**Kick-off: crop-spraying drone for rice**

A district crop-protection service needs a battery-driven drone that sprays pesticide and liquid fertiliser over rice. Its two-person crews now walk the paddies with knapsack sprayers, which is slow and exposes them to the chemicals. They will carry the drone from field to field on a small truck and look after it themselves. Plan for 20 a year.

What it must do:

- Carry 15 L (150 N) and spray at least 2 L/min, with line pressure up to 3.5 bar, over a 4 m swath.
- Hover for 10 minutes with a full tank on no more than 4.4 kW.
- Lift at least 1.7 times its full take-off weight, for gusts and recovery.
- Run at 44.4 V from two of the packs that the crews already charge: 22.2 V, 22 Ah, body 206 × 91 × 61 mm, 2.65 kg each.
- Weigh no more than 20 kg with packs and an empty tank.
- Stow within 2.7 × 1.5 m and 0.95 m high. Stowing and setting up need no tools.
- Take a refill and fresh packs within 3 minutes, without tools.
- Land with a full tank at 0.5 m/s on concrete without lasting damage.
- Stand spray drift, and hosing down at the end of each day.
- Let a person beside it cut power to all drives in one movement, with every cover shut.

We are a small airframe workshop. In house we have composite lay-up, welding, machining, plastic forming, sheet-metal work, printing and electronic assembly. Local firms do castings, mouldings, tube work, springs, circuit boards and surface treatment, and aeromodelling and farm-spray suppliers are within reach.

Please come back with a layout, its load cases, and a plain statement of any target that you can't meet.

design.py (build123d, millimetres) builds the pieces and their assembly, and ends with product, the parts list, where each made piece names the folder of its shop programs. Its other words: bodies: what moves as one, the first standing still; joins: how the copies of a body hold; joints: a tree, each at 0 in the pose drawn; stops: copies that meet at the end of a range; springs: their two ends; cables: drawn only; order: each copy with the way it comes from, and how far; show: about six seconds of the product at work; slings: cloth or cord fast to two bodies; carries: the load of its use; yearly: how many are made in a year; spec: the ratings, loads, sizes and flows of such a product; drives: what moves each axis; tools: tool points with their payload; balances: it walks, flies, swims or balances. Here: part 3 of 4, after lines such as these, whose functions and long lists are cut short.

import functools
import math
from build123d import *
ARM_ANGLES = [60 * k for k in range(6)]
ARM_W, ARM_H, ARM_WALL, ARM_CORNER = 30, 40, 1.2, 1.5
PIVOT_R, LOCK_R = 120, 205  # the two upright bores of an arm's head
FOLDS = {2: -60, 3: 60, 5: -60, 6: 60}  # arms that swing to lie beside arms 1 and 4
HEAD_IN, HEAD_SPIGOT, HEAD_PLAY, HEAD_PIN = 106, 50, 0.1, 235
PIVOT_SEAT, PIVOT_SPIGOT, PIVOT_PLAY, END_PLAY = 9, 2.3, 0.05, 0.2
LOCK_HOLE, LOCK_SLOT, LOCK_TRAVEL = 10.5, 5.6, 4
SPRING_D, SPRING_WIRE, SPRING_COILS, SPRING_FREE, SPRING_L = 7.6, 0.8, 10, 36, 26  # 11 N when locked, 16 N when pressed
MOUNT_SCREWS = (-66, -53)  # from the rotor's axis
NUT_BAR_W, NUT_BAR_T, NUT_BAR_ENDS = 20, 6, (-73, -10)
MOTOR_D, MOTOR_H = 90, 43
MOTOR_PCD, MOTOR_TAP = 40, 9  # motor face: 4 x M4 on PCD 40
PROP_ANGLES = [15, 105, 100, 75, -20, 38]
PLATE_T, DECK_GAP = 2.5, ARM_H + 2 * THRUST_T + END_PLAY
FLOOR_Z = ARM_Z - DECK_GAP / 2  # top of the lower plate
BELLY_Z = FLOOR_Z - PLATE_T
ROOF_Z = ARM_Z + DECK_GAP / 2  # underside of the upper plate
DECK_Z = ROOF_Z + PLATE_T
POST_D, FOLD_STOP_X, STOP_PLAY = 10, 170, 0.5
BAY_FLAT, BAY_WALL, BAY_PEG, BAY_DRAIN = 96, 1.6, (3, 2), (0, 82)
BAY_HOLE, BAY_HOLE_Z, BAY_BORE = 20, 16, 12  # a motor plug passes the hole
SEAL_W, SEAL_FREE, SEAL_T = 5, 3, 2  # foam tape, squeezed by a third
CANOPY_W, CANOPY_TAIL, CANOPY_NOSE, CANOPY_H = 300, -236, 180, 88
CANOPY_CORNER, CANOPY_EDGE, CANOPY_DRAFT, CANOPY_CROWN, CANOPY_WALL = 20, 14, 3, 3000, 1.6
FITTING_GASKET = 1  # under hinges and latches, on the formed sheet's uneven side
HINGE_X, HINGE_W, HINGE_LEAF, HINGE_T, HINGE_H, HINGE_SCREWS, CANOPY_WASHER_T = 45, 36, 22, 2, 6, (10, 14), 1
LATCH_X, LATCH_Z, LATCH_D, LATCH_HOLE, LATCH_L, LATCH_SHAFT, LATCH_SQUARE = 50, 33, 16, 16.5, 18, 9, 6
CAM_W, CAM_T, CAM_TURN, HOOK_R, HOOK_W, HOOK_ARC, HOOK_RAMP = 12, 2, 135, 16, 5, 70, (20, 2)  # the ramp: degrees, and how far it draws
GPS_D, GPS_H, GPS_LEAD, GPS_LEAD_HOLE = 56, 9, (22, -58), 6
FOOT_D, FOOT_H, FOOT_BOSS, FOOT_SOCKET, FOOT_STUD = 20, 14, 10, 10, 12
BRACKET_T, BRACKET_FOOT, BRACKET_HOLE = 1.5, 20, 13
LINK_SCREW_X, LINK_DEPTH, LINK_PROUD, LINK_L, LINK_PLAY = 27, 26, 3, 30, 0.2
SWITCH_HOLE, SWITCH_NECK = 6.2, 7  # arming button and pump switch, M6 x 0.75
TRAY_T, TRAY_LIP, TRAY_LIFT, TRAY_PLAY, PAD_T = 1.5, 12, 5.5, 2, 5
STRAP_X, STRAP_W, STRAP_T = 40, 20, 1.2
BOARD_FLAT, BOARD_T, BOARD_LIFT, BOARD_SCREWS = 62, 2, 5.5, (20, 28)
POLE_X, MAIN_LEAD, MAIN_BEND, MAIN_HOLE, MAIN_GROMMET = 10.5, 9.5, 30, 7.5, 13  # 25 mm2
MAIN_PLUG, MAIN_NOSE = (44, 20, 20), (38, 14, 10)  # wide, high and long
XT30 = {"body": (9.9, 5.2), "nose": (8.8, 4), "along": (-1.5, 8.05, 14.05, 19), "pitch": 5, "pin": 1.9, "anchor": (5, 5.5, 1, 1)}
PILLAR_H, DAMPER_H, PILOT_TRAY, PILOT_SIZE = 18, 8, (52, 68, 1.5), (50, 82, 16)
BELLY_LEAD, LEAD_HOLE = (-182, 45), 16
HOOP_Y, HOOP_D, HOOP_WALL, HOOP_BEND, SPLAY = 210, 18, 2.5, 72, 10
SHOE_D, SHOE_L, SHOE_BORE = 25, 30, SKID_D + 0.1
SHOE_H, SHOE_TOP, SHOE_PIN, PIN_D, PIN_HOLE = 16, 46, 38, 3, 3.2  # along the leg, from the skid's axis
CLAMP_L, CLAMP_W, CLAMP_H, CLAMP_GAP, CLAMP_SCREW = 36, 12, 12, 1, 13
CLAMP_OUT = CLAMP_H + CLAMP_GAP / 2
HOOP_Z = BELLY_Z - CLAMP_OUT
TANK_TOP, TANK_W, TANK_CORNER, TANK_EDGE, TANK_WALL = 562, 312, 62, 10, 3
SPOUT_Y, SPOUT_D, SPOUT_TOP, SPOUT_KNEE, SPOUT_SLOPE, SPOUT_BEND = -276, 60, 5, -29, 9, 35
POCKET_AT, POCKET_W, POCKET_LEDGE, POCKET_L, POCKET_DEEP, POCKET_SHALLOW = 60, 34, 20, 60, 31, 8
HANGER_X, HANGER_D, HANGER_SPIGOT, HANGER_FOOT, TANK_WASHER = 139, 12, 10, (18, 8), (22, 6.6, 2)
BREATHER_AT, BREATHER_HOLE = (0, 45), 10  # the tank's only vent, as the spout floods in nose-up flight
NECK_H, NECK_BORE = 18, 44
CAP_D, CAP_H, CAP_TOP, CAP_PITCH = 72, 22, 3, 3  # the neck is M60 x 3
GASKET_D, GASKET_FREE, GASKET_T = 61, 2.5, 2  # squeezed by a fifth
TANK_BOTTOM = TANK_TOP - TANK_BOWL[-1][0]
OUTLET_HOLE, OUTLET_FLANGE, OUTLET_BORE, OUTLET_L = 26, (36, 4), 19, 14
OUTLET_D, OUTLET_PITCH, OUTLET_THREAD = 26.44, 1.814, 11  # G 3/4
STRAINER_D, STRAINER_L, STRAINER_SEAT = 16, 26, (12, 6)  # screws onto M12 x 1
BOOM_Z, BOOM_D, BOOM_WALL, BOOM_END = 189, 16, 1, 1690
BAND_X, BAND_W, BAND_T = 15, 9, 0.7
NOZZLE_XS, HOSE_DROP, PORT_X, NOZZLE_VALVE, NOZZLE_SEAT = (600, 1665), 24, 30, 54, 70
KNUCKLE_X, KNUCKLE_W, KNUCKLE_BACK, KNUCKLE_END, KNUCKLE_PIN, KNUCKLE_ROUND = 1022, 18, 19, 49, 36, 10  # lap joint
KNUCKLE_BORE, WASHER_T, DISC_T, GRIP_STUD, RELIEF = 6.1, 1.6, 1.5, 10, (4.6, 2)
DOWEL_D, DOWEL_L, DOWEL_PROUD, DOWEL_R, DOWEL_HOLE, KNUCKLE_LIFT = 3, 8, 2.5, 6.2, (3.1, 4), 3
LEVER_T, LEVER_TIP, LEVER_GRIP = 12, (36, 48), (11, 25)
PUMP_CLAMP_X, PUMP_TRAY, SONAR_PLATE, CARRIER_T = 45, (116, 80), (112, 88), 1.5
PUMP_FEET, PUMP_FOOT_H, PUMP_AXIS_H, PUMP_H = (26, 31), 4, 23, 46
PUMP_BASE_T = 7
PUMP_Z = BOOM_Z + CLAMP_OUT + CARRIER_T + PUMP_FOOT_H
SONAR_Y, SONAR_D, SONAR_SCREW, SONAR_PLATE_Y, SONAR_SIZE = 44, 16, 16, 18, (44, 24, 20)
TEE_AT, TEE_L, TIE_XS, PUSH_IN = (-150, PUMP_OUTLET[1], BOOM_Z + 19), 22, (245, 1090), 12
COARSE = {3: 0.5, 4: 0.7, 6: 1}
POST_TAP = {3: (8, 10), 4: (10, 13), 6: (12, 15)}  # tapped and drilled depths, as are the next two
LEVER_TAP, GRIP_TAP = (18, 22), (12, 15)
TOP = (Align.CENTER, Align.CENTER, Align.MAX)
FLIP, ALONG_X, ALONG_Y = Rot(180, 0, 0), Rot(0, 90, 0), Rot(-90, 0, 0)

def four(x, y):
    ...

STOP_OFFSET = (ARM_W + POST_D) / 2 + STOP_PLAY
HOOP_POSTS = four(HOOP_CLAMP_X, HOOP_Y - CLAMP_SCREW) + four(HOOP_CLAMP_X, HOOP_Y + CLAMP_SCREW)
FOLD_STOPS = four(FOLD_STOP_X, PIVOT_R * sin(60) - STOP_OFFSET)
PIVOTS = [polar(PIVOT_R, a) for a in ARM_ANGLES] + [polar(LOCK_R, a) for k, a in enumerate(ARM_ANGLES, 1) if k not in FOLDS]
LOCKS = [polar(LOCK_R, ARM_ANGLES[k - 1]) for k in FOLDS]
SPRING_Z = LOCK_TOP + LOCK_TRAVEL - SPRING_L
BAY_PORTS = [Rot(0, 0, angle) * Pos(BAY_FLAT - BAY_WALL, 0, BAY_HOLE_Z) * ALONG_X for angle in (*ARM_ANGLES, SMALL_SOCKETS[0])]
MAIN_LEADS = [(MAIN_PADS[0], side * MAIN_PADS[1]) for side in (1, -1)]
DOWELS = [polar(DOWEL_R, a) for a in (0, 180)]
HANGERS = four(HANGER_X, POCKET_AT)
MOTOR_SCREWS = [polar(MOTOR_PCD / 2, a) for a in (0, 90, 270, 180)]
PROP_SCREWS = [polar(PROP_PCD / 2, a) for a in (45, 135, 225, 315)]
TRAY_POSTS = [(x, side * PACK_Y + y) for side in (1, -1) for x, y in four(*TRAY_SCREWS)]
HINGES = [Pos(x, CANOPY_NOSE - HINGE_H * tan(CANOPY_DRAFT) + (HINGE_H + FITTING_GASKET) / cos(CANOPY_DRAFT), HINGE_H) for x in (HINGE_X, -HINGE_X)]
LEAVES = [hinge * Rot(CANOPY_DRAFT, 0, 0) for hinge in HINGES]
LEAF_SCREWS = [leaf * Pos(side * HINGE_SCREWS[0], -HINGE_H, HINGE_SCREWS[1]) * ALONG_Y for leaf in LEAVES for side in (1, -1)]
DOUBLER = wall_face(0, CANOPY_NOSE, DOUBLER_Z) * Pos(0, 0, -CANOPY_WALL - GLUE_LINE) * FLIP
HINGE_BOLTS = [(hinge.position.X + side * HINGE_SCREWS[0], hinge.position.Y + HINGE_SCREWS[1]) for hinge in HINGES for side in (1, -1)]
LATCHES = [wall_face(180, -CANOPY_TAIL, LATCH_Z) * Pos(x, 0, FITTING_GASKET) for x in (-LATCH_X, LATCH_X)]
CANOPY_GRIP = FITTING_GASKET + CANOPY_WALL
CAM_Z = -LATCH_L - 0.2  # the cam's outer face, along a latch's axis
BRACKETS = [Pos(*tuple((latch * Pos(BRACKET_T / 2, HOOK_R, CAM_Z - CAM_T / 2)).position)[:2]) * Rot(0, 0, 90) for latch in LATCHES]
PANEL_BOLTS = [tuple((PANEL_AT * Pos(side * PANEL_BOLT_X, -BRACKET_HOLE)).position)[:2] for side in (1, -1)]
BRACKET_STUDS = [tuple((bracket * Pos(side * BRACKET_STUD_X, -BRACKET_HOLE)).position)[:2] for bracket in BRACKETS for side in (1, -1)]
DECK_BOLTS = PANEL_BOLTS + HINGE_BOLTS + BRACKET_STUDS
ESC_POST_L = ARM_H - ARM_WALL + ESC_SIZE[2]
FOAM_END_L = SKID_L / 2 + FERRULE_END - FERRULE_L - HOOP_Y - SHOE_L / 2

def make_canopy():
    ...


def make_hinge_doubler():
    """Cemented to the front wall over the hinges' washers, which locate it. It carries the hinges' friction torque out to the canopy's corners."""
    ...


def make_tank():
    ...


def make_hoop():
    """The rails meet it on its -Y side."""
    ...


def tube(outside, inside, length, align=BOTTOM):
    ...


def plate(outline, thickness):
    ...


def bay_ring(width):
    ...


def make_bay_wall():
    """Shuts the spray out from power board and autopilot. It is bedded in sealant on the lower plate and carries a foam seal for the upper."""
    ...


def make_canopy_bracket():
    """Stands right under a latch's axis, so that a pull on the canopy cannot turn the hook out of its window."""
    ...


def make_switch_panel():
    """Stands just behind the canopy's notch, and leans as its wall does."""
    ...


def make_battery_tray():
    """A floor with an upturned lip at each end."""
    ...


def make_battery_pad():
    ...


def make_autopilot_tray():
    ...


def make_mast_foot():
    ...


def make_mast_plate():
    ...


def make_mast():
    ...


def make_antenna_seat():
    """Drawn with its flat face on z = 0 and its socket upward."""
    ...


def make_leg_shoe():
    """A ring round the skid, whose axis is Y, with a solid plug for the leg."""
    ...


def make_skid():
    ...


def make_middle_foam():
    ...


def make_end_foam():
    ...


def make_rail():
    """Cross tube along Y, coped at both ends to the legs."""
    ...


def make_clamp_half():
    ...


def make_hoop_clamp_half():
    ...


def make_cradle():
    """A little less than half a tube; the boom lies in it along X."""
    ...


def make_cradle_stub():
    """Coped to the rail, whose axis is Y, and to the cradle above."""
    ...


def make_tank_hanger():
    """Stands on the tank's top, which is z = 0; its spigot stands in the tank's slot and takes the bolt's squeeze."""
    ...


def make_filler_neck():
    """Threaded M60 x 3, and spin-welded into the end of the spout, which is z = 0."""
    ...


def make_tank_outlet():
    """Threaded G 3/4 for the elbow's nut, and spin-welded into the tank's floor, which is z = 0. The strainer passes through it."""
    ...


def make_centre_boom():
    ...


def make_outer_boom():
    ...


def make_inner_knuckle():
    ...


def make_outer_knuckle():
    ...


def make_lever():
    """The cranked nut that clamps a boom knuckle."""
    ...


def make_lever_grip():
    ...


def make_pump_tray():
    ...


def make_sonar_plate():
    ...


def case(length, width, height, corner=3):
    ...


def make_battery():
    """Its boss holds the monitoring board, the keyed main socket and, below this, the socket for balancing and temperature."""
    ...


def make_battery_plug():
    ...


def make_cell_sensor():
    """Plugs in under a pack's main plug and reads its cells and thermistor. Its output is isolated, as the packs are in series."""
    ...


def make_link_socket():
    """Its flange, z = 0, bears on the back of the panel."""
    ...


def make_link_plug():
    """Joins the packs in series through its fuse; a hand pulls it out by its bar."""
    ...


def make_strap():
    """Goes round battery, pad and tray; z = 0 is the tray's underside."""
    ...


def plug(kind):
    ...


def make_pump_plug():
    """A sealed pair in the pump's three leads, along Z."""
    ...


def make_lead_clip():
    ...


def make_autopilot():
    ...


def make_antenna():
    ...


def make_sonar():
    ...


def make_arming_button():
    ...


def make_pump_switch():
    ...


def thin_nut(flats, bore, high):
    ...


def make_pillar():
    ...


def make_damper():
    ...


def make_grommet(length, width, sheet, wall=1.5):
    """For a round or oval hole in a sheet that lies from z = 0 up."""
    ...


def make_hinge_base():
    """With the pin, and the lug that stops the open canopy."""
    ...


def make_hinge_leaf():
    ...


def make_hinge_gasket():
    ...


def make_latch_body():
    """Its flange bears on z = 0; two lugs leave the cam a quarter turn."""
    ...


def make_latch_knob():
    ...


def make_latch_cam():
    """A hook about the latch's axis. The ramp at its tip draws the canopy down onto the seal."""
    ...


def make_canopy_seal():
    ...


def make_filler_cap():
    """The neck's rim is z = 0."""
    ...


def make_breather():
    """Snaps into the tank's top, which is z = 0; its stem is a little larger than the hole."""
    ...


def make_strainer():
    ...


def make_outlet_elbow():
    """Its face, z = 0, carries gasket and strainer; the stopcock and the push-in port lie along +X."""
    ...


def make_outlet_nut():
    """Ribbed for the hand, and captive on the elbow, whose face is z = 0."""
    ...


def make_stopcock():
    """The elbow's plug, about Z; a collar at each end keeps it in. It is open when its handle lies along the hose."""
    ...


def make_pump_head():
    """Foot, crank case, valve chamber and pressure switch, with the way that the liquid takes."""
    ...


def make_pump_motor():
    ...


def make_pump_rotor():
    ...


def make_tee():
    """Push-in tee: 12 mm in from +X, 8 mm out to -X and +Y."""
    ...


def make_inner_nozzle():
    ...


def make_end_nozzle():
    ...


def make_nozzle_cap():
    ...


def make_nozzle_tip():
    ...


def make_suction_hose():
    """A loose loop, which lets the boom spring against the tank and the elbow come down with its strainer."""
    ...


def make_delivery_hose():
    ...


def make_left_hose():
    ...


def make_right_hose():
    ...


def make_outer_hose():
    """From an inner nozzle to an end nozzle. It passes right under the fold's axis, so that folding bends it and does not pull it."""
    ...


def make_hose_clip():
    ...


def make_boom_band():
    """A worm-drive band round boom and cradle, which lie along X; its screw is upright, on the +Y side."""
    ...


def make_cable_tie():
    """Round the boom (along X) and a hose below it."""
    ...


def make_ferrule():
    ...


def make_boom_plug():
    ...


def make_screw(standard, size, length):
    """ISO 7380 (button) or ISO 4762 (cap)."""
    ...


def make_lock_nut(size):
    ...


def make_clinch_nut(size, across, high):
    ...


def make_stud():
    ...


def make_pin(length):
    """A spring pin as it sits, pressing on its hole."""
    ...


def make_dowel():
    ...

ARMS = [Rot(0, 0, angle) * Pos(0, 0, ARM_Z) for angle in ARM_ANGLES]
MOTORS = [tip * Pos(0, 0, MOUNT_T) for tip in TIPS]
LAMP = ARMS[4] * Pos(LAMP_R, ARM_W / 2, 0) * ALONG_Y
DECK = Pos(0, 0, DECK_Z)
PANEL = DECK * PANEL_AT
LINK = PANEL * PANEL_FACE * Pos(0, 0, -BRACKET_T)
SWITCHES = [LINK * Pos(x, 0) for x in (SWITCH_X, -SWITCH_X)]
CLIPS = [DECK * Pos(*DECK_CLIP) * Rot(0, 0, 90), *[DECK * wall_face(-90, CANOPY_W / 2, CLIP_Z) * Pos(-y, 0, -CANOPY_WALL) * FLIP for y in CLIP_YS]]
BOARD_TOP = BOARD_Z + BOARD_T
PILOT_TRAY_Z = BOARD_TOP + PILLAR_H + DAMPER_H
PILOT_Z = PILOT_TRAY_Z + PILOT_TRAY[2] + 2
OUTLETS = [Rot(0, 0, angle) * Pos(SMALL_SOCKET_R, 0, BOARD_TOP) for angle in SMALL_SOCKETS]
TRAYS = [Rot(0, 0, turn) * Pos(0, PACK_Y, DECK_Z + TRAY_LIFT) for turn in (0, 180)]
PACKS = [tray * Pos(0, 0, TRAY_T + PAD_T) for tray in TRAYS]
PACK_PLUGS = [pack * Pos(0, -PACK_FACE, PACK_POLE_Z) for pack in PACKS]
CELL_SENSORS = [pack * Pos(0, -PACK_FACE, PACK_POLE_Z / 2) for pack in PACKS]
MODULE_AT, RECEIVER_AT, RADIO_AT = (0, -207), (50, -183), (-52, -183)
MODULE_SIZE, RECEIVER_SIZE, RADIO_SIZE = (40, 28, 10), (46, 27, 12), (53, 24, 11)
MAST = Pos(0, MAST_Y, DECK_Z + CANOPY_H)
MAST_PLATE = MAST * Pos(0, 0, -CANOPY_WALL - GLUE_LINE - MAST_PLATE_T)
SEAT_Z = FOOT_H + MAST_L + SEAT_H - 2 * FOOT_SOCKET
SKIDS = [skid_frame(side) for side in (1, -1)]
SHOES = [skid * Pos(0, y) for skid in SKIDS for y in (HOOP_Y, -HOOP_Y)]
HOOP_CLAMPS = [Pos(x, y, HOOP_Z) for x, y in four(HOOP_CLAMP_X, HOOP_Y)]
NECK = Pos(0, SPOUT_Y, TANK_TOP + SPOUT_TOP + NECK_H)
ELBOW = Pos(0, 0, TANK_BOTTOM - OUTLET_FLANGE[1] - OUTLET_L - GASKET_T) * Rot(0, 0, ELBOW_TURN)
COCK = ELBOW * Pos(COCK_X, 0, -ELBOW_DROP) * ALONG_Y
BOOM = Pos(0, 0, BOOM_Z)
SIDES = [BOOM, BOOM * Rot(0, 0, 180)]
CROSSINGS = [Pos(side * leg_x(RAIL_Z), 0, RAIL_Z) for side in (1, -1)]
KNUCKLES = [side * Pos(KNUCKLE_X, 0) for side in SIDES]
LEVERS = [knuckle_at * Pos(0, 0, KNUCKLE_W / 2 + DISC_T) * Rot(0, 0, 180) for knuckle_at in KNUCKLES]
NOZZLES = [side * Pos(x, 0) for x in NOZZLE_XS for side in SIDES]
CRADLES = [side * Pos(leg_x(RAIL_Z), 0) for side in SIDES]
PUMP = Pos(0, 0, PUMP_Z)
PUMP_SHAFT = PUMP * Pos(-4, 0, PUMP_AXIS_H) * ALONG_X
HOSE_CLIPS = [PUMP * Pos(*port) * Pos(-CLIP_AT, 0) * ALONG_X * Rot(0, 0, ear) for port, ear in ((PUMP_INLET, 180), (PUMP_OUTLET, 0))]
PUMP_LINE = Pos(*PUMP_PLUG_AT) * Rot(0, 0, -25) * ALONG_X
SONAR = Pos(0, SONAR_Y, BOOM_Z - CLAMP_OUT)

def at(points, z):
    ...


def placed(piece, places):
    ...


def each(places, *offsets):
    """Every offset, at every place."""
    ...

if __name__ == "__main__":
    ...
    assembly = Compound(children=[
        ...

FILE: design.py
        *placed(plug(XT30), OUTLETS),  # Small plug
        *placed(make_pillar(), at(four(*BOARD_SCREWS), BOARD_TOP)),  # Pillar
        *placed(make_damper(), at(four(*BOARD_SCREWS), BOARD_TOP + PILLAR_H)),  # Damper
        Pos(0, 0, PILOT_TRAY_Z) * make_autopilot_tray(),  # Autopilot tray-1
        *placed(make_screw(7380, 3, 6), at(four(*BOARD_SCREWS), PILOT_TRAY_Z + PILOT_TRAY[2]) + at(TRAY_POSTS, DECK_Z + TRAY_LIFT + TRAY_T)),  # Tray screw
        Pos(0, 0, PILOT_Z - 2) * plate(RectangleRounded(44, 44, 3), 2),  # Autopilot pad-1
        Pos(0, 0, PILOT_Z) * make_autopilot(),  # Autopilot-1
        Pos(0, 0, FLOOR_Z) * make_bay_wall(),  # Bay wall-1
        Pos(0, 0, ROOF_Z - SEAL_T) * plate(bay_ring(SEAL_W), SEAL_FREE),  # Bay seal-1
        *placed(make_grommet(BAY_HOLE, BAY_HOLE, BAY_WALL, (BAY_HOLE - BAY_BORE) / 2), each([Pos(0, 0, FLOOR_Z)], *BAY_PORTS)),  # Bay grommet
        PANEL * make_switch_panel(),  # Switch panel-1
        SWITCHES[0] * make_arming_button(),  # Arming button-1
        SWITCHES[1] * make_pump_switch(),  # Pump switch-1
        *placed(thin_nut(10, 6, 3.2), each(SWITCHES, Pos(0, 0, BRACKET_T))),  # Switch nut
        LINK * make_link_socket(),  # Link socket-1
        LINK * Pos(0, 0, LINK_PROUD) * make_link_plug(),  # Link plug-1
        *placed(make_screw(7380, 3, 8), each([LINK], *at([(LINK_SCREW_X, 0), (-LINK_SCREW_X, 0)], BRACKET_T))),  # Socket screw
        *placed(make_screw(7380, 4, 12), at(PANEL_BOLTS, DECK_Z + BRACKET_T) + at(HINGE_BOLTS, DECK_Z + HINGE_T)),  # Bracket screw
        *placed(make_stud(), each(at(BRACKET_STUDS, DECK_Z + BRACKET_T), FLIP)),  # Bracket stud
        *placed(make_lock_nut(4), each(at(DECK_BOLTS, ROOF_Z), FLIP)),  # Bracket nut
        Pos(*BELLY_LEAD, BELLY_Z) * make_grommet(LEAD_HOLE, LEAD_HOLE, PLATE_T),  # Plate grommet-1
        *placed(make_grommet(MAIN_GROMMET, MAIN_GROMMET, PLATE_T, (MAIN_GROMMET - MAIN_LEAD) / 2), at(MAIN_LEADS, ROOF_Z)),  # Lead grommet
        *placed(make_battery_tray(), TRAYS),  # Battery tray
        *placed(make_battery_pad(), each(TRAYS, Pos(0, 0, TRAY_T))),  # Battery pad
        *placed(make_battery(), PACKS),  # Battery
        *placed(make_strap(), each(TRAYS, Pos(-STRAP_X, 0), Pos(STRAP_X, 0))),  # Battery strap
        *placed(make_battery_plug(), PACK_PLUGS),  # Battery plug
        *placed(make_cell_sensor(), CELL_SENSORS),  # Cell sensor
        DECK * Pos(*MODULE_AT) * case(*MODULE_SIZE),  # Power module-1
        DECK * Pos(*RECEIVER_AT) * case(*RECEIVER_SIZE),  # Receiver-1
        DECK * Pos(*RADIO_AT) * case(*RADIO_SIZE),  # Telemetry radio-1
        *placed(make_canopy_bracket(), each([DECK], *BRACKETS)),  # Canopy bracket
        DECK * make_canopy_seal(),  # Canopy seal-1
        DECK * make_canopy(),  # Canopy-1
        DECK * DOUBLER * make_hinge_doubler(),  # Hinge doubler-1
        *placed(make_hinge_base(), each([DECK], *HINGES)),  # Hinge base
        *placed(make_hinge_leaf(), each([DECK], *LEAVES)),  # Hinge leaf
        *placed(make_hinge_gasket(), each([DECK], *LEAVES)),  # Hinge gasket
        *placed(make_screw(7380, 4, 12), each(each([DECK], *LEAF_SCREWS), Pos(0, 0, HINGE_T))),  # Canopy screw
        *placed(tube(12, 4.3, CANOPY_WASHER_T), each(each([DECK], *LEAF_SCREWS), Pos(0, 0, -CANOPY_GRIP) * FLIP)),  # Canopy washer
        *placed(make_lock_nut(4), each(each([DECK], *LEAF_SCREWS), Pos(0, 0, -CANOPY_GRIP - CANOPY_WASHER_T) * FLIP)),  # Canopy nut
        *placed(make_latch_body(), each([DECK], *LATCHES)),  # Latch body
        *placed(tube(LATCH_D + 5, LATCH_D, FITTING_GASKET, TOP), each([DECK], *LATCHES)),  # Latch gasket
        *placed(make_latch_knob(), each([DECK], *LATCHES)),  # Latch knob
        *placed(make_latch_cam(), each([DECK], *LATCHES)),  # Latch cam
        *placed(thin_nut(19, LATCH_D, 3), each(each([DECK], *LATCHES), Pos(0, 0, -CANOPY_GRIP) * FLIP)),  # Latch nut
        *placed(make_screw(7380, 4, 8), each(each([DECK], *LATCHES), Pos(0, 0, CAM_Z - CAM_T) * FLIP)),  # Cam screw
        *placed(make_lead_clip(), CLIPS),  # Lead clip
        MAST * make_mast_foot(),  # Mast foot-1
        MAST_PLATE * make_mast_plate(),  # Mast plate-1
        MAST_PLATE * FLIP * make_lock_nut(6),  # Mast nut-1
        DECK * Pos(*GPS_LEAD, CANOPY_H - CANOPY_WALL) * make_grommet(GPS_LEAD_HOLE, GPS_LEAD_HOLE, CANOPY_WALL),  # Canopy grommet-1
        MAST * Pos(0, 0, FOOT_H - FOOT_SOCKET) * make_mast(),  # Mast-1
        MAST * Pos(0, 0, SEAT_Z) * FLIP * make_antenna_seat(),  # Antenna seat-1
        MAST * Pos(0, 0, SEAT_Z) * make_antenna(),  # Antenna-1
        *placed(make_hoop(), [Rot(0, 0, turn) * Pos(0, HOOP_Y) for turn in (0, 180)]),  # Hoop
        *placed(make_rail(), each(CROSSINGS[:1], Rot(0, -SPLAY, 0)) + each(CROSSINGS[1:], Rot(0, SPLAY, 0))),  # Rail
        *placed(make_leg_shoe(), SHOES),  # Leg shoe
        *placed(make_pin(HOOP_D), each(SHOES, Pos(0, 0, SHOE_PIN) * ALONG_Y)),  # Shoe pin
        *placed(make_skid(), SKIDS),  # Skid
        *placed(make_pin(SHOE_D - 1), each(SHOES, ALONG_X)),  # Skid pin
        *placed(make_middle_foam(), each(SKIDS, ALONG_Y)),  # Middle foam
        *placed(make_end_foam(), each(SKIDS, *[Rot(turn, 0, 0) * Pos(0, 0, HOOP_Y + SHOE_L / 2) for turn in (-90, 90)])),  # End foam
        *placed(make_ferrule(), each(SKIDS, *[Rot(turn, 0, 0) * Pos(0, 0, HOOP_Y + SHOE_L / 2 + FOAM_END_L) for turn in (-90, 90)])),  # Skid ferrule
        *placed(make_hoop_clamp_half(), HOOP_CLAMPS + each(HOOP_CLAMPS, FLIP)),  # Hoop clamp half
        *placed(make_clamp_half(), NOZZLES + each(at([(PUMP_CLAMP_X, 0), (-PUMP_CLAMP_X, 0)], BOOM_Z), Pos(), FLIP)),  # Clamp half
        *placed(make_screw(4762, 4, 35), each(at(HOOP_POSTS, HOOP_Z - CLAMP_OUT), FLIP)),  # Hoop screw
        Pos(0, 0, TANK_TOP) * make_tank(),  # Tank-1
        Pos(*BREATHER_AT, TANK_TOP) * make_breather(),  # Breather-1
        *placed(make_tank_hanger(), at(HANGERS, TANK_TOP)),  # Tank hanger
        *placed(make_screw(4762, 6, 70), at(HANGERS, FLOOR_Z)),  # Tank bolt
        *placed(tube(*TANK_WASHER), at(HANGERS, TANK_TOP - POCKET_LEDGE - TANK_WASHER[2])),  # Tank washer
        *placed(make_lock_nut(6), each(at(HANGERS, TANK_TOP - POCKET_LEDGE - TANK_WASHER[2]), FLIP)),  # Tank nut
        NECK * Pos(0, 0, -NECK_H) * make_filler_neck(),  # Filler neck-1
        NECK * make_filler_cap(),  # Filler cap-1
        NECK * Pos(0, 0, GASKET_T) * tube(GASKET_D, NECK_BORE, GASKET_FREE, TOP),  # Cap gasket-1
        Pos(0, 0, TANK_BOTTOM) * make_tank_outlet(),  # Tank outlet-1
        ELBOW * make_outlet_elbow(),  # Outlet elbow-1
        ELBOW * make_outlet_nut(),  # Outlet nut-1
        COCK * make_stopcock(),  # Stopcock-1
        ELBOW * tube(24, STRAINER_D + 1, GASKET_FREE),  # Outlet gasket-1
        ELBOW * make_strainer(),  # Strainer-1
        BOOM * make_centre_boom(),  # Centre boom-1
        *placed(make_cradle_stub(), CROSSINGS),  # Cradle stub
        *placed(make_cradle(), CRADLES),  # Cradle
        *placed(make_boom_band(), each(CRADLES, Pos(-BAND_X, 0), Pos(BAND_X, 0))),  # Boom band
        *placed(make_screw(7380, 4, 25), each(NOZZLES, *[Pos(0, y, CLAMP_OUT) for y in (-CLAMP_SCREW, CLAMP_SCREW)])),  # Clamp screw
        *placed(make_inner_knuckle(), KNUCKLES),  # Inner knuckle
        *placed(make_outer_knuckle(), each(KNUCKLES, Rot(0, 180, 0))),  # Outer knuckle
        *placed(make_pin(BOOM_D), each(KNUCKLES, *at([(-KNUCKLE_PIN, 0), (KNUCKLE_PIN, 0)], 0))),  # Knuckle pin
        *placed(make_dowel(), each(KNUCKLES, *at(DOWELS, DOWEL_PROUD - DOWEL_L))),  # Knuckle dowel
        *placed(make_screw(7380, 6, 35), each(KNUCKLES, Pos(0, 0, -KNUCKLE_W / 2) * FLIP)),  # Knuckle screw
        *placed(tube(14, 6.4, DISC_T), each(KNUCKLES, Pos(0, 0, KNUCKLE_W / 2))),  # Lever washer
        *placed(make_lever(), LEVERS),  # Lever
        *placed(make_lever_grip(), each(LEVERS, Pos(LEVER_TIP[0], 0, LEVER_TIP[1]) * ALONG_X)),  # Lever grip
        *placed(make_outer_boom(), each(KNUCKLES, Pos(KNUCKLE_BACK, 0))),  # Outer boom
        *placed(make_boom_plug(), each(SIDES, Pos(BOOM_END, 0) * ALONG_X)),  # Boom plug
        *placed(make_inner_nozzle(), NOZZLES[:2]),  # Inner nozzle
        *placed(make_end_nozzle(), NOZZLES[2:]),  # End nozzle
        *placed(make_nozzle_tip(), each(NOZZLES, Pos(0, 0, -NOZZLE_SEAT))),  # Nozzle tip
        *placed(make_nozzle_cap(), each(NOZZLES, Pos(0, 0, -NOZZLE_SEAT))),  # Nozzle cap
        BOOM * Pos(0, 0, CLAMP_OUT) * make_pump_tray(),  # Pump tray-1
        BOOM * Pos(0, 0, -CLAMP_OUT - CARRIER_T) * make_sonar_plate(),  # Sonar plate-1
        *placed(make_screw(7380, 4, 30), each(at(four(PUMP_CLAMP_X, CLAMP_SCREW), BOOM_Z - CLAMP_OUT - CARRIER_T), FLIP)),  # Carrier screw
        *placed(make_clinch_nut(4, 7.9, 2), at(four(PUMP_CLAMP_X, CLAMP_SCREW), PUMP_Z - PUMP_FOOT_H)),  # Carrier clinch nut
        *placed(tube(12, 4.2, PUMP_FOOT_H), at(four(*PUMP_FEET), PUMP_Z - PUMP_FOOT_H)),  # Pump foot
        *placed(make_screw(7380, 4, 20), at(four(*PUMP_FEET), PUMP_Z + PUMP_BASE_T)),  # Pump screw
        *placed(make_lock_nut(4), each(at(four(*PUMP_FEET), BOOM_Z + CLAMP_OUT), FLIP)),  # Pump nut
        PUMP * make_pump_head(),  # Pump head-1
        PUMP_SHAFT * make_pump_motor(),  # Pump motor-1

        PUMP_SHAFT * make_pump_rotor(),  # Pump rotor-1
        PUMP_LINE * make_pump_plug(),  # Pump plug-1
        SONAR * make_sonar(),  # Sonar-1
        *placed(make_screw(7380, 3, 8), each([SONAR], *[Pos(x, 0, -CARRIER_T) * FLIP for x in (-SONAR_SCREW, SONAR_SCREW)])),  # Sonar screw
        Pos(*TEE_AT) * make_tee(),  # Tee-1
        make_suction_hose(),  # Suction hose-1
        make_delivery_hose(),  # Delivery hose-1
        *placed(make_hose_clip(), HOSE_CLIPS),  # Hose clip
        make_left_hose(),  # Left hose-1
        make_right_hose(),  # Right hose-1
        *placed(make_outer_hose(), SIDES),  # Outer hose
        *placed(make_cable_tie(), each(SIDES, Pos(TIE_XS[0], 0) * Rot(90, 0, 0)) + each(SIDES, Pos(TIE_XS[1], 0))),  # Cable tie
    ])


# The product's description
UP, DOWN, RIGHT, LEFT, FORE, AFT = [0, 0, 1], [0, 0, -1], [1, 0, 0], [-1, 0, 0], [0, 1, 0], [0, -1, 0]
SIX = range(1, 7)
SIDE_NAMES = {1: "right", 2: "left"}
CANOPY_OPEN, LEVER_FREE = 90 + CANOPY_DRAFT, 360 * KNUCKLE_LIFT // COARSE[6]
BLACK, PAINT, RUBBER, STEEL = "#1b1c1e anodised aluminium", "black paint", "black rubber", "stainless steel"
MOTOR = "brushless outrunner motor 90 x 43, 100 rpm/V, 44.4 V, 35 A, 55 A peak, two sealed ball bearings"
PUMP_UNIT = "brushless motor 44.4 V 60 W with diaphragm pump, 5 L/min, 3.5 bar, with driver and pressure switch, IP67"
HINGE, LATCH = "constant torque hinge 0.8 N m, 36 wide, with stop", "quarter-turn latch M16 x 1 with wing knob and detents"
LINK_UNIT = "keyed two-pole pull plug and socket with anti-spark contact, 250 A, 500 A for seconds, with fuse 300 A 58 V"
ELBOW_UNIT = "stopcock elbow with swivel nut G3/4 and push-in port 12"


def span(name, first, last):
    return [f"{name}-{n}" for n in range(first, last + 1)]


def share(name, k, count=1):
    """The copies of a piece that belong to the k-th arm, side or clamp."""
    return span(name, count * (k - 1) + 1, count * k)


def point(place, *offset):
    return [round(v, 3) for v in (place * Pos(*offset)).position]


def heading(place, *way):
    return [round(v, 5) for v in ((place * Pos(*way)).position - place.position).normalized()]


def made(name, material, finish, **more):
    return {name: {"folder": name.lower().replace(" ", "_"), "material": material, "finish": finish, **more}}


def bought(name, what, finish=None, material=None, grams=None, **more):
    given = {"finish": finish, "material": material, "grams": grams}
    return {name: {"bought": what, **{key: value for key, value in given.items() if value}, **more}}


def thread(male, size, start, end, pitch=None):
    return {"male": male, "d": size, "pitch": pitch or COARSE[size], "from": list(start), "to": list(end)}


def tapped_at(size, places, start, end):
    return [thread(False, size, (x, y, start), (x, y, end)) for x, y in places]


def post_threads(size, length, foot=0):
    return tapped_at(size, [(0, 0)], foot, foot + POST_TAP[size][0]) + tapped_at(size, [(0, 0)], foot + length, foot + length - POST_TAP[size][0])


T6, STRONG, EXTRUDED, SHEET = "aluminium 6061-T6", "aluminium 7075-T6", "aluminium 6063-T6", "aluminium 5052-H32"
NOZZLE_NUTS = tapped_at(4, [(0, -CLAMP_SCREW), (0, CLAMP_SCREW)], -CLAMP_GAP / 2, -CLAMP_OUT)
PIECES = [
    made("Lower plate", T6, BLACK), made("Upper plate", T6, BLACK),
    made("Body post", T6, "aluminium", threads=post_threads(4, DECK_GAP)),
    made("Arm", EXTRUDED, BLACK), made("Arm head", T6, BLACK), made("Arm bush", "PA12", "black plastic"), made("Bay wall", "PA12", "black plastic"),
    made("Pivot pin", STRONG, "dark grey anodised aluminium", threads=post_threads(6, DECK_GAP + 2 * PIVOT_SPIGOT, -PIVOT_SPIGOT)),
    made("Lock pin", "stainless steel 303", STEEL), made("Lock spring", "stainless steel 304", STEEL), made("Thrust pad", "acetal (POM)", "black plastic"),
    made("Motor plate", T6, BLACK), made("Propeller plate", T6, BLACK), made("Controller guard", T6, BLACK),
    made("Nut bar", T6, "aluminium", threads=tapped_at(4, [(x, 0) for x in MOUNT_SCREWS], 0, -NUT_BAR_T)),
    made("Controller post", T6, BLACK, threads=post_threads(3, ESC_POST_L)),
    made("Power board", "FR4", "green"), made("Autopilot tray", SHEET, BLACK), made("Switch panel", SHEET, BLACK),
    made("Battery tray", SHEET, BLACK), made("Battery pad", "foam", "black foam"), made("Canopy bracket", SHEET, BLACK),
    made("Canopy", "ASA", "white plastic"), made("Hinge doubler", "ASA", "white plastic"),
    made("Mast", STRONG, BLACK), made("Mast plate", T6, BLACK), made("Antenna seat", T6, BLACK),
    made("Mast foot", T6, BLACK, threads=[thread(True, 6, (0, 0, -FOOT_STUD), (0, 0, -2))]),
    made("Hoop", T6, PAINT), made("Rail", T6, PAINT), made("Skid", T6, BLACK),
    made("Leg shoe", STRONG, BLACK), made("Middle foam", "foam", "#2b2e2c foam"), made("End foam", "foam", "#2b2e2c foam"),
    made("Clamp half", T6, BLACK), made("Hoop clamp half", T6, BLACK), made("Cradle", T6, PAINT), made("Cradle stub", T6, PAINT),
    made("Tank", "HDPE", "#e9e9e4 plastic"),
    made("Filler neck", "HDPE", "#e9e9e4 plastic", threads=[thread(True, SPOUT_D, (0, 0, NECK_H), (0, 0, 0), CAP_PITCH)]),
    made("Tank hanger", T6, BLACK),
    made("Tank outlet", "HDPE", "#e9e9e4 plastic",
         threads=[thread(True, OUTLET_D, (0, 0, -OUTLET_FLANGE[1] - OUTLET_L), (0, 0, OUTLET_THREAD - OUTLET_FLANGE[1] - OUTLET_L), OUTLET_PITCH)]),
    made("Centre boom", STRONG, BLACK), made("Outer boom", STRONG, BLACK), made("Outer knuckle", T6, BLACK),
    made("Inner knuckle", T6, BLACK, threads=tapped_at(6, [(0, 0)], -KNUCKLE_W / 2, 0)),
    made("Lever", T6, BLACK, threads=tapped_at(6, [(0, 0)], 0, LEVER_TAP[0])
         + [thread(False, 6, (LEVER_TIP[0], 0, LEVER_TIP[1]), (LEVER_TIP[0] - GRIP_TAP[0], 0, LEVER_TIP[1]))]),
    made("Lever grip", T6, "white paint", threads=[thread(True, 6, (0, 0, -GRIP_STUD), (0, 0, -2))]),
    made("Pump tray", T6, BLACK), made("Sonar plate", T6, BLACK),
    bought("Motor base", MOTOR, BLACK, "aluminium", 85, threads=tapped_at(4, MOTOR_SCREWS, 0, MOTOR_TAP)),
    bought("Motor stator", MOTOR, "steel", "steel", 190), bought("Motor winding", MOTOR, "copper", "copper", 120),
    bought("Bearing outer ring", MOTOR, "steel", "steel", 15), bought("Bearing inner ring", MOTOR, "steel", "steel", 7),
    bought("Motor shaft", MOTOR, "steel", "steel", 31), bought("Motor magnet ring", MOTOR, "blackened steel", "steel", 120),
    bought("Motor bell", MOTOR, BLACK, "aluminium", 60, threads=tapped_at(4, PROP_SCREWS, MOTOR_H, MOTOR_H - 10)),
    bought("Propeller CCW", "carbon propeller 30 x 10.5 inch, anticlockwise", "#26282b plastic", "carbon fibre", 100),
    bought("Propeller CW", "carbon propeller 30 x 10.5 inch, clockwise", "#26282b plastic", "carbon fibre", 100),
    bought("Speed controller", "potted brushless speed controller 44.4 V 80 A, with bullet sockets", "aluminium", "aluminium", 90),
    bought("Battery", "smart lithium polymer battery 6S 22.2 V 22 Ah, with cell monitor for its protection, thermistor, balance socket and keyed main socket",
           "#2d4f9e plastic", "plastic", 2650),
    bought("Battery plug", "keyed two-pole plug 250 A, 500 A for seconds, for 25 mm2", "black plastic", "PA6", 50),
    bought("Link socket", LINK_UNIT, "black plastic", "PA6", 55, threads=tapped_at(3, [(LINK_SCREW_X, 0), (-LINK_SCREW_X, 0)], 0, -8)),
    bought("Link plug", LINK_UNIT, "#c0281e plastic", "PA6", 75),
    bought("Pump plug", "sealed three-pole line connector 5 A", "#d0502c plastic", "PA6", 5),
    bought("Cell sensor", "cell voltage and temperature sensor for a 6S pack, with isolated 5 V output", "black plastic", "PA6", 8),
    bought("Motor fuse", "board fuse 80 A 75 V, for soldering", "white plastic", "PA6", 1),
    bought("Battery strap", "hook-and-loop strap 20 mm", "black fabric", "fabric", 9),
    bought("Motor socket", "lying board socket XT60PW-F 60 A", "yellow plastic", "PA6", 4), bought("Motor plug", "XT60 plug 60 A", "yellow plastic", "PA6", 4),
    bought("Small socket", "lying board socket XT30PW-F 30 A", "yellow plastic", "PA6", 1.5), bought("Small plug", "XT30 plug 30 A", "yellow plastic", "PA6", 1.5),
    bought("Autopilot", "flight controller 5 V 2 W with gyros, accelerometers and barometer", "grey plastic", "ABS", 60),
    bought("Autopilot pad", "double-sided foam pad 44 x 44 x 2", "grey foam", "foam", 1),
    bought("Power module", "power module 44.4 V to 5 V 3 A with voltage sensing", "dark grey plastic", "ABS", 30),
    bought("Receiver", "radio receiver 2.4 GHz 5 V 0.5 W", "black plastic", "ABS", 17),
    bought("Telemetry radio", "telemetry radio 433 MHz 5 V 0.5 W", "black plastic", "ABS", 24),
    bought("Antenna", "GPS antenna with compass 5 V 0.3 W", "dark grey plastic", "ABS", 32),
    bought("Status lamp", "LED status lamp 5 V 1 W", "white plastic", "PC", 12),
    bought("Sonar", "sealed ultrasonic range sensor 5 V 0.1 W", "black plastic", "ABS", 35, threads=tapped_at(3, [(-SONAR_SCREW, 0), (SONAR_SCREW, 0)], 0, 8)),
    bought("Arming button", "sealed miniature push button switch 5 V, M6 x 0.75", STEEL, "brass", 4, threads=[thread(True, 6, (0, 0, SWITCH_NECK), (0, 0, 0), 0.75)]),
    bought("Pump switch", "sealed miniature toggle switch 5 V, M6 x 0.75", STEEL, "brass", 5, threads=[thread(True, 6, (0, 0, SWITCH_NECK), (0, 0, 0), 0.75)]),
    bought("Pillar", "nylon hexagon spacer M3 x 18, male and female", "white plastic", "PA6", 0.6,
           threads=[thread(True, 3, (0, 0, 0), (0, 0, -8)), *tapped_at(3, [(0, 0)], PILLAR_H, PILLAR_H - 8)]),
    bought("Damper", "rubber vibration mount M3 8 x 8, male and female", RUBBER, "rubber", 2,
           threads=[thread(True, 3, (0, 0, 0), (0, 0, -6)), *tapped_at(3, [(0, 0)], DAMPER_H, 2.5)]),
    bought("Arm grommet", "oval rubber grommet 28 x 14", RUBBER, "rubber EPDM"), bought("Plate grommet", "rubber grommet 16", RUBBER, "rubber EPDM"),
    bought("Bay grommet", "slit rubber grommet 20", RUBBER, "rubber EPDM"), bought("Lead grommet", "rubber grommet 13", RUBBER, "rubber EPDM"),
    *[bought(name, "self-adhesive closed-cell foam tape 5 x 3", "black foam", "foam") for name in ("Bay seal", "Canopy seal")],
    bought("Pivot bush", "flanged polymer plain bearing 12 x 14 x 7", "dark grey plastic", "PA6-GF30"),
    bought("Hinge base", HINGE, STEEL, "stainless steel 304", 14), bought("Hinge leaf", HINGE, STEEL, "stainless steel 304", 11),
    bought("Latch body", LATCH, "white plastic", "PA6-GF30", threads=[thread(True, LATCH_D, (0, 0, -LATCH_L), (0, 0, 0), 1)]),
    bought("Latch knob", LATCH, "white plastic", "PA6-GF30", threads=tapped_at(4, [(0, 0)], CAM_Z - CAM_T, CAM_Z - CAM_T + 10)),
    bought("Hinge gasket", "flat gasket for a hinge leaf, 36 x 22 x 1", RUBBER, "rubber EPDM"), bought("Latch gasket", "flat gasket 21 x 16 x 1", RUBBER, "rubber EPDM"),
    bought("Latch cam", "hook cam 21 with ramp, for a 6 square", STEEL, "stainless steel 304"),
    bought("Latch nut", "nylon panel nut M16 x 1", "white plastic", "PA6", threads=[thread(False, LATCH_D, (0, 0, 0), (0, 0, 3), 1)]),
    bought("Lead clip", "self-adhesive cable clip 3", "white plastic", "PA6"), bought("Lead tie", "cable tie 2.5 mm", "black plastic", "PA6", flexible=True),
    bought("Canopy grommet", "rubber grommet 6", RUBBER, "rubber EPDM"), bought("Breather", "snap-in tank breather with splash valve, for a 10 hole", RUBBER, "rubber FKM", 4),
    bought("Skid ferrule", "rubber ferrule for 20 mm tube", RUBBER, "rubber EPDM"), bought("Boom plug", "rubber plug for 16 x 1 tube", RUBBER, "rubber EPDM"),
    bought("Filler cap", "closed screw cap M60 x 3", "white plastic", "PP", 28, threads=[thread(False, SPOUT_D, (0, 0, GASKET_T + CAP_TOP - CAP_H), (0, 0, 0), CAP_PITCH)]),
    bought("Cap gasket", "flat cap gasket 61 x 44 x 2.5", RUBBER, "rubber FKM"),
    bought("Strainer", "suction strainer 16 mm, 50 mesh, M12 x 1", "blue plastic", "PP", 2, threads=[thread(False, STRAINER_SEAT[0], (0, 0, 0), (0, 0, STRAINER_SEAT[1]), 1)]),
    bought("Outlet elbow", ELBOW_UNIT, "#b9bdb9 plastic", "PP", threads=[thread(True, STRAINER_SEAT[0], (0, 0, STRAINER_SEAT[1]), (0, 0, 0), 1)]),
    bought("Outlet nut", ELBOW_UNIT, "dark grey plastic", "PP", threads=[thread(False, OUTLET_D, (0, 0, GASKET_T + OUTLET_THREAD - 1), (0, 0, 0), OUTLET_PITCH)]),
    bought("Stopcock", ELBOW_UNIT, "dark grey plastic", "acetal (POM)"), bought("Outlet gasket", "flat gasket G3/4, 24 x 17 x 2.5", RUBBER, "rubber FKM"),
    bought("Pump head", PUMP_UNIT, "black plastic", "PP", 140),
    bought("Pump motor", PUMP_UNIT, "dark grey paint", "aluminium", 170), bought("Pump rotor", PUMP_UNIT, "steel", "steel", 78),
    bought("Pump foot", "rubber washer 12 x 4.2 x 4", RUBBER, "rubber EPDM"),
    bought("Tee", "push-in reducing tee 12-8-8", "light grey plastic", "acetal (POM)", 14),
    bought("Suction hose", "polyurethane hose 12 x 8", "#c9d2cc plastic", "TPU", flexible=True, tube=12),
    bought("Delivery hose", "polyurethane hose 12 x 8, pressure side", "#eceee6 plastic", "TPU", flexible=True, tube=12),
    bought("Left hose", "polyurethane hose 8 x 5, left", "#eceee6 plastic", "TPU", flexible=True, tube=8),
    bought("Right hose", "polyurethane hose 8 x 5, right", "#eceee6 plastic", "TPU", flexible=True, tube=8),
    bought("Outer hose", "polyurethane hose 8 x 5, outer", "#eceee6 plastic", "TPU", flexible=True, tube=8),
    bought("Inner nozzle", "nozzle body with anti-drip valve, two push-in ports 8", "black plastic", "acetal (POM)", 42, threads=NOZZLE_NUTS),
    bought("End nozzle", "nozzle body with anti-drip valve, one push-in port 8", "black plastic", "acetal (POM)", 40, threads=NOZZLE_NUTS),
    bought("Nozzle cap", "quarter-turn nozzle cap with FKM gasket", "#12a562 plastic", "acetal (POM)", 7),
    bought("Nozzle tip", "flat spray tip 110-015, 0.6 L/min at 3 bar", "white plastic", "acetal (POM)", 2),
    bought("Hose clip", "stepless ear hose clamp 13.3", STEEL, "stainless steel 304", 2),
    bought("Boom band", "worm-drive hose clamp DIN 3017 12-22, 9 wide", STEEL, "stainless steel 304", 11),
    bought("Cable tie", "cable tie 3.6 mm", "white plastic", "PA6", flexible=True),
    bought("Lever washer", "conical spring washer DIN 6796 M6", STEEL, "stainless spring steel 301"),
    *[bought(name, f"spring pin ISO 8752 3 x {length}", STEEL, "stainless spring steel 301")
      for name, length in (("Head pin", ARM_W), ("Shoe pin", HOOP_D), ("Skid pin", SHOE_D - 1), ("Knuckle pin", BOOM_D))],
    bought("Tank washer", "extra wide washer ISO 7094 M6", STEEL, "stainless steel 304"), bought("Canopy washer", "wide washer ISO 7093 M4", STEEL, "stainless steel 304"),
    bought("Carrier clinch nut", "CLINCH M4"), bought("Standoff", "STANDOFF M3x8"), bought("Bracket stud", "STUD M4x12", STEEL, "stainless steel 304"),
    # A2 stainless against the spray. Screws in tapped metal go in with threadlocker, M4 across a clamp's gap at 1.2 N m, M6 in a pivot pin at 6 N m.
    *[bought(name, what, STEEL, "stainless steel 304") for what, names in {
        "ISO7380 M3x6": ["Tray screw"], "ISO7380 M3x8": ["Controller screw", "Sonar screw", "Socket screw"], "ISO7380 M4x8": ["Cam screw"],
        "ISO7380 M4x10": ["Post screw", "Motor plate screw"], "ISO7380 M4x12": ["Bracket screw", "Canopy screw"],
        "ISO7380 M4x20": ["Propeller screw", "Pump screw"], "ISO7380 M4x25": ["Clamp screw"], "ISO7380 M4x30": ["Carrier screw"],
        "ISO7380 M6x12": ["Pivot screw"], "ISO7380 M6x35": ["Knuckle screw"], "ISO4762 M4x10": ["Motor screw"], "ISO4762 M4x16": ["Long motor screw"],
        "ISO4762 M4x35": ["Hoop screw"], "ISO4762 M6x70": ["Tank bolt"], "ISO10511 M4": ["Bracket nut", "Canopy nut", "Pump nut"], "ISO7040 M6": ["Tank nut", "Mast nut"],
        "ISO4035 M6x0.75": ["Switch nut"], "ISO7089 M6": ["Pivot washer"], "ISO2338 3x8": ["Knuckle dowel"]}.items() for name in names],
]

ARM_KIT = {"Arm": 1, "Arm head": 1, "Head pin": 1, "Pivot bush": 3, "Lead tie": 1, "Arm bush": 1, "Arm grommet": 2, "Motor plate": 1, "Nut bar": 1, "Motor plate screw": 2,
           "Motor screw": 3, "Long motor screw": 1, "Speed controller": 1, "Controller guard": 1, "Controller post": 2, "Controller screw": 4}
STATOR_KIT = {"Motor base": 1, "Motor stator": 1, "Motor winding": 1, "Bearing outer ring": 2}
ROTOR_KIT = {"Motor shaft": 1, "Motor bell": 1, "Motor magnet ring": 1, "Bearing inner ring": 2}


def kit(pieces, k):
    return [copy for name, count in pieces.items() for copy in share(name, k, count)]


def propeller(k):
    return f"Propeller {'CCW' if k % 2 else 'CW'}-{(k + 1) // 2}"


def arm_body(k):
    return f"arm {k}" if k in FOLDS else "frame"


def along_arm(k):
    """The turn that lays propeller k along its arm."""
    return (ARM_ANGLES[k - 1] - PROP_ANGLES[k - 1] + 90) % 180 - 90


def overtravel(post):
    """How far arm 2 swings past a lock hole before it meets a post."""
    reach = math.dist(PIVOTS[1], post)
    return round(math.degrees(math.asin(STOP_OFFSET / reach) - math.asin((STOP_OFFSET - STOP_PLAY) / reach)), 2)


def upper_bushes(k):
    return [f"Pivot bush-{3 * k}"] + [f"Pivot bush-{19 + k // 4}"] * (k not in FOLDS)


BODIES = {"frame": ["Lower plate-1"], "pump shaft": ["Pump rotor-1"], "filler cap": ["Filler cap-1", "Cap gasket-1"], "stopcock": ["Stopcock-1"], "link": ["Link plug-1"],
          "canopy": ["Canopy-1", "Hinge doubler-1", "Canopy grommet-1", "Mast foot-1", "Mast plate-1", "Mast nut-1", "Mast-1", "Antenna seat-1", "Antenna-1", *span("Lead clip", 2, 3),
                     *kit({"Hinge leaf": 2, "Hinge gasket": 2, "Canopy screw": 4, "Canopy washer": 4, "Canopy nut": 4, "Latch body": 2, "Latch gasket": 2, "Latch nut": 2}, 1)]}
JOINTS, STOPS, SPRINGS = [], [], []
# Each folding arm carries a sprung lock pin, which drops into the lower plate by itself when the arm is open and when it is folded.
for n, (k, fold) in enumerate(FOLDS.items(), 1):
    beside, corner, way = (1 if k in (2, 6) else 4), {2: 1, 3: 2, 5: 3, 6: 4}[k], math.copysign(1, fold)
    opened, folded = -way * overtravel(HOOP_POSTS[0]), fold + way * overtravel(FOLD_STOPS[0])
    BODIES[f"arm {k}"] = kit(ARM_KIT, k) + kit(STATOR_KIT, k) + [f"Thrust pad-{n}", f"Lock spring-{n}"] + ["Status lamp-1"] * (k == 5)
    BODIES[f"lock {k}"] = [f"Lock pin-{n}"]
    JOINTS += [{"name": f"fold {k}", "type": "hinge", "on": "frame", "moves": f"arm {k}", "at": point(ARMS[k - 1], PIVOT_R, 0, 0), "axis": UP, "range": sorted([opened, folded]),
                "after": {f"lock {k}": LOCK_TRAVEL, f"rotor {k}": along_arm(k), f"rotor {beside}": along_arm(beside)}, "holds_by": [f"Lock pin-{n}", "Lower plate-1"]},
               {"name": f"lock {k}", "type": "slide", "on": f"arm {k}", "moves": f"lock {k}", "at": [*LOCKS[n - 1], FLOOR_Z], "axis": UP, "range": [0, LOCK_TRAVEL]}]
    STOPS += [{"joint": f"fold {k}", "at": opened, "between": [f"Arm head-{k}", f"Body post-{corner}"]},
              {"joint": f"fold {k}", "at": folded, "between": [f"Arm-{k}", f"Body post-{8 + corner}"]},
              {"joint": f"lock {k}", "at": 0, "between": [f"Lock pin-{n}", "Lower plate-1"]},
              {"joint": f"lock {k}", "at": LOCK_TRAVEL, "between": [f"Lock pin-{n}", f"Thrust pad-{n}"]}]
    SPRINGS.append({"copy": f"Lock spring-{n}", "from": [f"lock {k}", [*LOCKS[n - 1], FLOOR_Z + SPRING_Z]], "to": [f"arm {k}", [*LOCKS[n - 1], FLOOR_Z + SPRING_Z + SPRING_L]]})
for k in SIX:
    BODIES[f"rotor {k}"] = kit(ROTOR_KIT, k) + [propeller(k), f"Propeller plate-{k}"] + share("Propeller screw", k, 4)
    JOINTS.append({"name": f"rotor {k}", "type": "hinge", "on": arm_body(k), "moves": f"rotor {k}", "at": point(MOTORS[k - 1], 0, 0, MOTOR_H / 2), "axis": UP})
# Three turns of a lever let its outer boom be lifted off the dowels and swung; set down again, it is locked straight or folded.
for k, side in SIDE_NAMES.items():
    fold = f"{side} boom fold"
    BODIES[f"{side} boom"] = [f"Outer knuckle-{k}", f"Outer boom-{k}", f"Knuckle pin-{2 * k}", f"Boom plug-{k}", f"End nozzle-{k}", f"Nozzle tip-{k + 2}", f"Nozzle cap-{k + 2}",
                              f"Clamp half-{k + 2}", f"Cable tie-{k + 2}", f"Lever washer-{k}", *share("Clamp screw", k + 2, 2)]
    BODIES[f"{side} lever"] = [f"Lever-{k}", f"Lever grip-{k}"]
    JOINTS += [{"name": f"{side} lever", "type": "screw", "on": "frame", "moves": f"{side} lever", "at": point(LEVERS[k - 1], 0, 0, 0), "axis": UP, "pitch": COARSE[6],
                "range": [0, 360 * LEVER_TAP[0]], "comes_out": True},
               {"name": fold, "type": "turn-slide", "on": "frame", "moves": f"{side} boom", "at": point(KNUCKLES[k - 1], 0, 0, 0), "axis": UP,
                "range": {"slide": [0, KNUCKLE_LIFT], "turn": [-90, 0]}, "after": {f"{side} lever": LEVER_FREE, f"{fold}.slide": KNUCKLE_LIFT},
                "holds_by": [f"Knuckle dowel-{2 * k}", f"Outer knuckle-{k}"]}]
    STOPS += [*[{"joint": f"{fold}.turn", "at": angle, "between": [f"Outer knuckle-{k}", f"Inner knuckle-{k}"]} for angle in (0, -90)],
              {"joint": f"{fold}.slide", "at": 0, "between": [f"Outer knuckle-{k}", f"Inner knuckle-{k}"]},
              {"joint": f"{fold}.slide", "at": KNUCKLE_LIFT, "between": [f"Lever washer-{k}", f"Lever-{k}"]}]
JOINTS += [{"name": "canopy", "type": "hinge", "on": "frame", "moves": "canopy", "at": point(DECK * HINGES[0], -HINGE_X, 0, 0), "axis": LEFT, "range": [0, CANOPY_OPEN],
            "after": {"latch 1": 90, "latch 2": 90}, "holds_by": ["Hinge leaf-1", "Hinge base-1"]},
           {"name": "link", "type": "slide", "on": "frame", "moves": "link", "at": point(LINK, 0, 0, 0), "axis": heading(LINK, 0, 0, 1), "range": [0, 3 * MAIN_NOSE[2]],
            "comes_out": True, "holds_by": ["Link plug-1", "Link socket-1"]},
           {"name": "pump", "type": "hinge", "on": "frame", "moves": "pump shaft", "at": point(PUMP_SHAFT, 0, 0, 30), "axis": RIGHT},
           {"name": "stopcock", "type": "hinge", "on": "frame", "moves": "stopcock", "at": point(COCK, 0, 0, 0), "axis": heading(COCK, 0, 0, 1), "holds_by": ["Stopcock-1", "Outlet elbow-1"]},
           {"name": "filler cap", "type": "screw", "on": "frame", "moves": "filler cap", "at": point(NECK, 0, 0, 0), "axis": UP, "pitch": CAP_PITCH, "range": [0, 2160], "comes_out": True}]
STOPS += [{"joint": "canopy", "at": 0, "between": ["Canopy-1", "Canopy seal-1"]}, {"joint": "canopy", "at": CANOPY_OPEN, "between": ["Hinge leaf-1", "Hinge base-1"]},
          {"joint": "link", "at": 0, "between": ["Link plug-1", "Link socket-1"]}]
for k, latch in enumerate(each([DECK], *LATCHES), 1):
    BODIES[f"latch {k}"] = [f"Latch knob-{k}", f"Latch cam-{k}", f"Cam screw-{k}"]
    JOINTS.append({"name": f"latch {k}", "type": "hinge", "on": "canopy", "moves": f"latch {k}", "at": point(latch, 0, 0, 0), "axis": heading(latch, 0, 0, 1), "range": [0, 90],
                   "holds_by": [f"Latch knob-{k}", f"Latch body-{k}"]})
    STOPS += [{"joint": f"latch {k}", "at": angle, "between": [f"Latch cam-{k}", f"Latch body-{k}"]} for angle in (0, 90)]

JOINS = [
    *[[copy, f"Arm-{k}", kind] for k in SIX for name, kind in (("Arm head", "glue"), ("Arm bush", "glue"), ("Arm grommet", "snap")) for copy in share(name, k, ARM_KIT[name])],
    *[[copy, f"Arm head-{k}", "press"] for k in SIX for copy in (f"Head pin-{k}", *share("Pivot bush", k, 3)[:2], *upper_bushes(k))],
    *[[f"Thrust pad-{n}", f"Arm head-{k}", "press"] for n, k in enumerate(FOLDS, 1)], *[[f"Lead tie-{k}", f"Arm head-{k}", "tie"] for k in SIX],
    ["Bay wall-1", "Lower plate-1", "glue"], ["Bay seal-1", "Bay wall-1", "glue"], ["Canopy seal-1", "Upper plate-1", "glue"], ["Hinge doubler-1", "Canopy-1", "glue"],
    *[[copy, "Bay wall-1", "snap"] for copy in span("Bay grommet", 1, 7)], *[[copy, "Upper plate-1", "snap"] for copy in span("Lead grommet", 1, 2)],
    ["Plate grommet-1", "Lower plate-1", "snap"], ["Canopy grommet-1", "Canopy-1", "snap"], ["Breather-1", "Tank-1", "snap"],
    *[[copy, "Power board-1", "solder"] for copy in span("Motor socket", 1, 6) + span("Small socket", 1, 2) + span("Motor fuse", 1, 6)],
    ["Mast-1", "Mast foot-1", "glue"], ["Antenna seat-1", "Mast-1", "glue"], ["Mast plate-1", "Canopy-1", "glue"], ["Cap gasket-1", "Filler cap-1", "press"],
    *[[f"Rail-{k}", f"Hoop-{n}", "weld"] for k in (1, 2) for n in (1, 2)],  # TIG fillets, as on the cradles
    *[[f"Cradle stub-{k}", f"{name}-{k}", "weld"] for k in (1, 2) for name in ("Rail", "Cradle")],
    *[[copy, "Tank-1", "weld"] for copy in ("Tank outlet-1", "Filler neck-1")],  # spun in against their flanges
    ["Suction hose-1", "Pump head-1", "press"], ["Delivery hose-1", "Pump head-1", "press"],
    ["Hose clip-1", "Suction hose-1", "clamp"], ["Hose clip-2", "Delivery hose-1", "clamp"],
    *[[f"Clamp half-{n}", "Centre boom-1", "clamp"] for n in (1, 2, 5, 6, 7, 8)],
    *[[copy, other, "clamp"] for k in (1, 2) for copy in share("Boom band", k, 2) for other in ("Centre boom-1", f"Cradle-{k}")],
    *[[copy, "Upper plate-1", "press"] for copy in span("Standoff", 5, 12)],
    *[[copy, "Lower plate-1", "press"] for copy in span("Standoff", 1, 4)],
    *[[copy, "Pump tray-1", "press"] for copy in span("Carrier clinch nut", 1, 4)],
    *[[copy, f"Canopy bracket-{k}", "press"] for k in (1, 2) for copy in share("Bracket stud", k, 2)],
    *[[f"Motor plug-{k}", f"Motor socket-{k}", "press"] for k in SIX],
    *[pair for k in (1, 2) for pair in ([f"Small plug-{k}", f"Small socket-{k}", "press"], [f"Battery plug-{k}", f"Battery-{k}", "press"],
                                       [f"Cell sensor-{k}", f"Battery-{k}", "press"])],
    *[[f"{line} hose-1", "Tee-1", "press"] for line in ("Delivery", "Left", "Right")],
    ["Suction hose-1", "Outlet elbow-1", "press"], ["Right hose-1", "Inner nozzle-1", "press"], ["Left hose-1", "Inner nozzle-2", "press"],
    *[[f"Outer hose-{k}", f"Inner nozzle-{k}", "press"] for k in (1, 2)],
    *[[f"Nozzle cap-{n}", f"{'Inner' if n < 3 else 'End'} nozzle-{2 - n % 2}", "press"] for n in range(1, 5)],
    *[[f"Speed controller-{k}", f"Controller guard-{k}", "glue"] for k in SIX],
    *[[copy, "Upper plate-1", "glue"] for copy in ("Power module-1", "Receiver-1", "Telemetry radio-1", "Lead clip-1")], *[[copy, "Canopy-1", "glue"] for copy in span("Lead clip", 2, 3)],
    ["Autopilot pad-1", "Autopilot tray-1", "glue"], ["Autopilot-1", "Autopilot pad-1", "glue"], ["Status lamp-1", "Arm-5", "glue"], ["Antenna-1", "Antenna seat-1", "glue"],
    *[[copy, f"{name}-{k}", "tie"] for k in (1, 2) for copy in share("Battery strap", k, 2) for name in ("Battery", "Battery tray")],
]
for n in range(1, 5):
    hoop, skid = f"Hoop-{2 - n % 2}", f"Skid-{(n + 1) // 2}"
    JOINS += [[f"Leg shoe-{n}", hoop, "glue"], [f"Leg shoe-{n}", skid, "glue"], [f"Shoe pin-{n}", f"Leg shoe-{n}", "press"], [f"Skid pin-{n}", f"Leg shoe-{n}", "press"],
              [f"Skid ferrule-{n}", skid, "press"], [f"End foam-{n}", skid, "press"]]
for k in (1, 2):
    JOINS += [[f"Battery pad-{k}", f"Battery tray-{k}", "glue"], [f"Middle foam-{k}", f"Skid-{k}", "press"], [f"Clamp half-{k + 2}", f"Outer boom-{k}", "clamp"],
              [f"Inner knuckle-{k}", "Centre boom-1", "glue"], [f"Outer knuckle-{k}", f"Outer boom-{k}", "glue"], [f"Boom plug-{k}", f"Outer boom-{k}", "press"],
              [f"Knuckle pin-{2 * k - 1}", f"Inner knuckle-{k}", "press"], [f"Knuckle pin-{2 * k}", f"Outer knuckle-{k}", "press"],
              *[[copy, f"Inner knuckle-{k}", "press"] for copy in share("Knuckle dowel", k, 2)],
              [f"Cable tie-{k}", "Centre boom-1", "tie"], [f"Cable tie-{k + 2}", f"Outer boom-{k}", "tie"]]


def put(copies, way=None, travel=None, **more):
    step = {"put": [copies] if isinstance(copies, str) else copies, **more}
    return {**step, "from": way, "travel": travel} if way else step


def group(name, *steps):
    return {"group": name, "steps": list(steps)}


def arm_steps(k):
    screws, arm = share("Controller screw", k, 4), ARMS[k - 1]
    return [
        group(f"controller {k}", put(f"Controller guard-{k}"), put(f"Speed controller-{k}", UP, 20)),
        group(f"tip {k}", put(f"Arm bush-{k}"), put(f"Nut bar-{k}", UP, 10)),
        group(f"arm {k}", put(f"Arm-{k}"), put(f"Arm head-{k}", heading(arm, -1, 0, 0), HEAD_SPIGOT + 5), put(f"Head pin-{k}", heading(arm, 0, 1, 0), ARM_W + 5),
              put(share("Pivot bush", k, 3)[:2], DOWN, 10), put(upper_bushes(k), UP, 10), put(f"@tip {k}", heading(arm, 1, 0, 0), 95), put(share("Arm grommet", k, 2), DOWN, 8),
              put(f"Motor plate-{k}", UP, 10), put(share("Motor plate screw", k, 2), UP, 15),
              put(kit(STATOR_KIT, k) + kit(ROTOR_KIT, k), UP, 20), put(share("Motor screw", k, 3), DOWN, 45), put(f"Long motor screw-{k}", DOWN, 55),
              put(share("Controller post", k, 2), DOWN, 45), put(screws[:2], UP, 12), put(f"@controller {k}", DOWN, 25), put(screws[2:], DOWN, 12),
              *[put("Status lamp-1", heading(LAMP, 0, 0, 1), 10)] * (k == 5)),
        put(f"@arm {k}", UP, 60), put(f"Lead tie-{k}", in_place="tied")]


def skid_steps(k):
    (fore, aft), shoes, ends = share("End foam", k, 2), share("Leg shoe", k, 2), share("Skid ferrule", k, 2)
    return [group(f"skid {k}", put(f"Skid-{k}"), put(f"Middle foam-{k}", FORE, 900), put(shoes[0], FORE, 490), put(shoes[1], AFT, 490),
                  put(share("Skid pin", k, 2), heading(SKIDS[k - 1], 1, 0, 0), 30), put(fore, FORE, 470), put(aft, AFT, 470), put(ends[0], FORE, 25), put(ends[1], AFT, 25)),
            put(f"@skid {k}", heading(SKIDS[k - 1], 0, 0, -1), 35), put(share("Shoe pin", k, 2), FORE, 22)]


def nozzle_steps(n, body):
    return [put(body, DOWN, 20), put(f"Clamp half-{n}", UP, 20), put(share("Clamp screw", n, 2), UP, 30), put(f"Nozzle tip-{n}", DOWN, 10), put(f"Nozzle cap-{n}", DOWN, 30)]
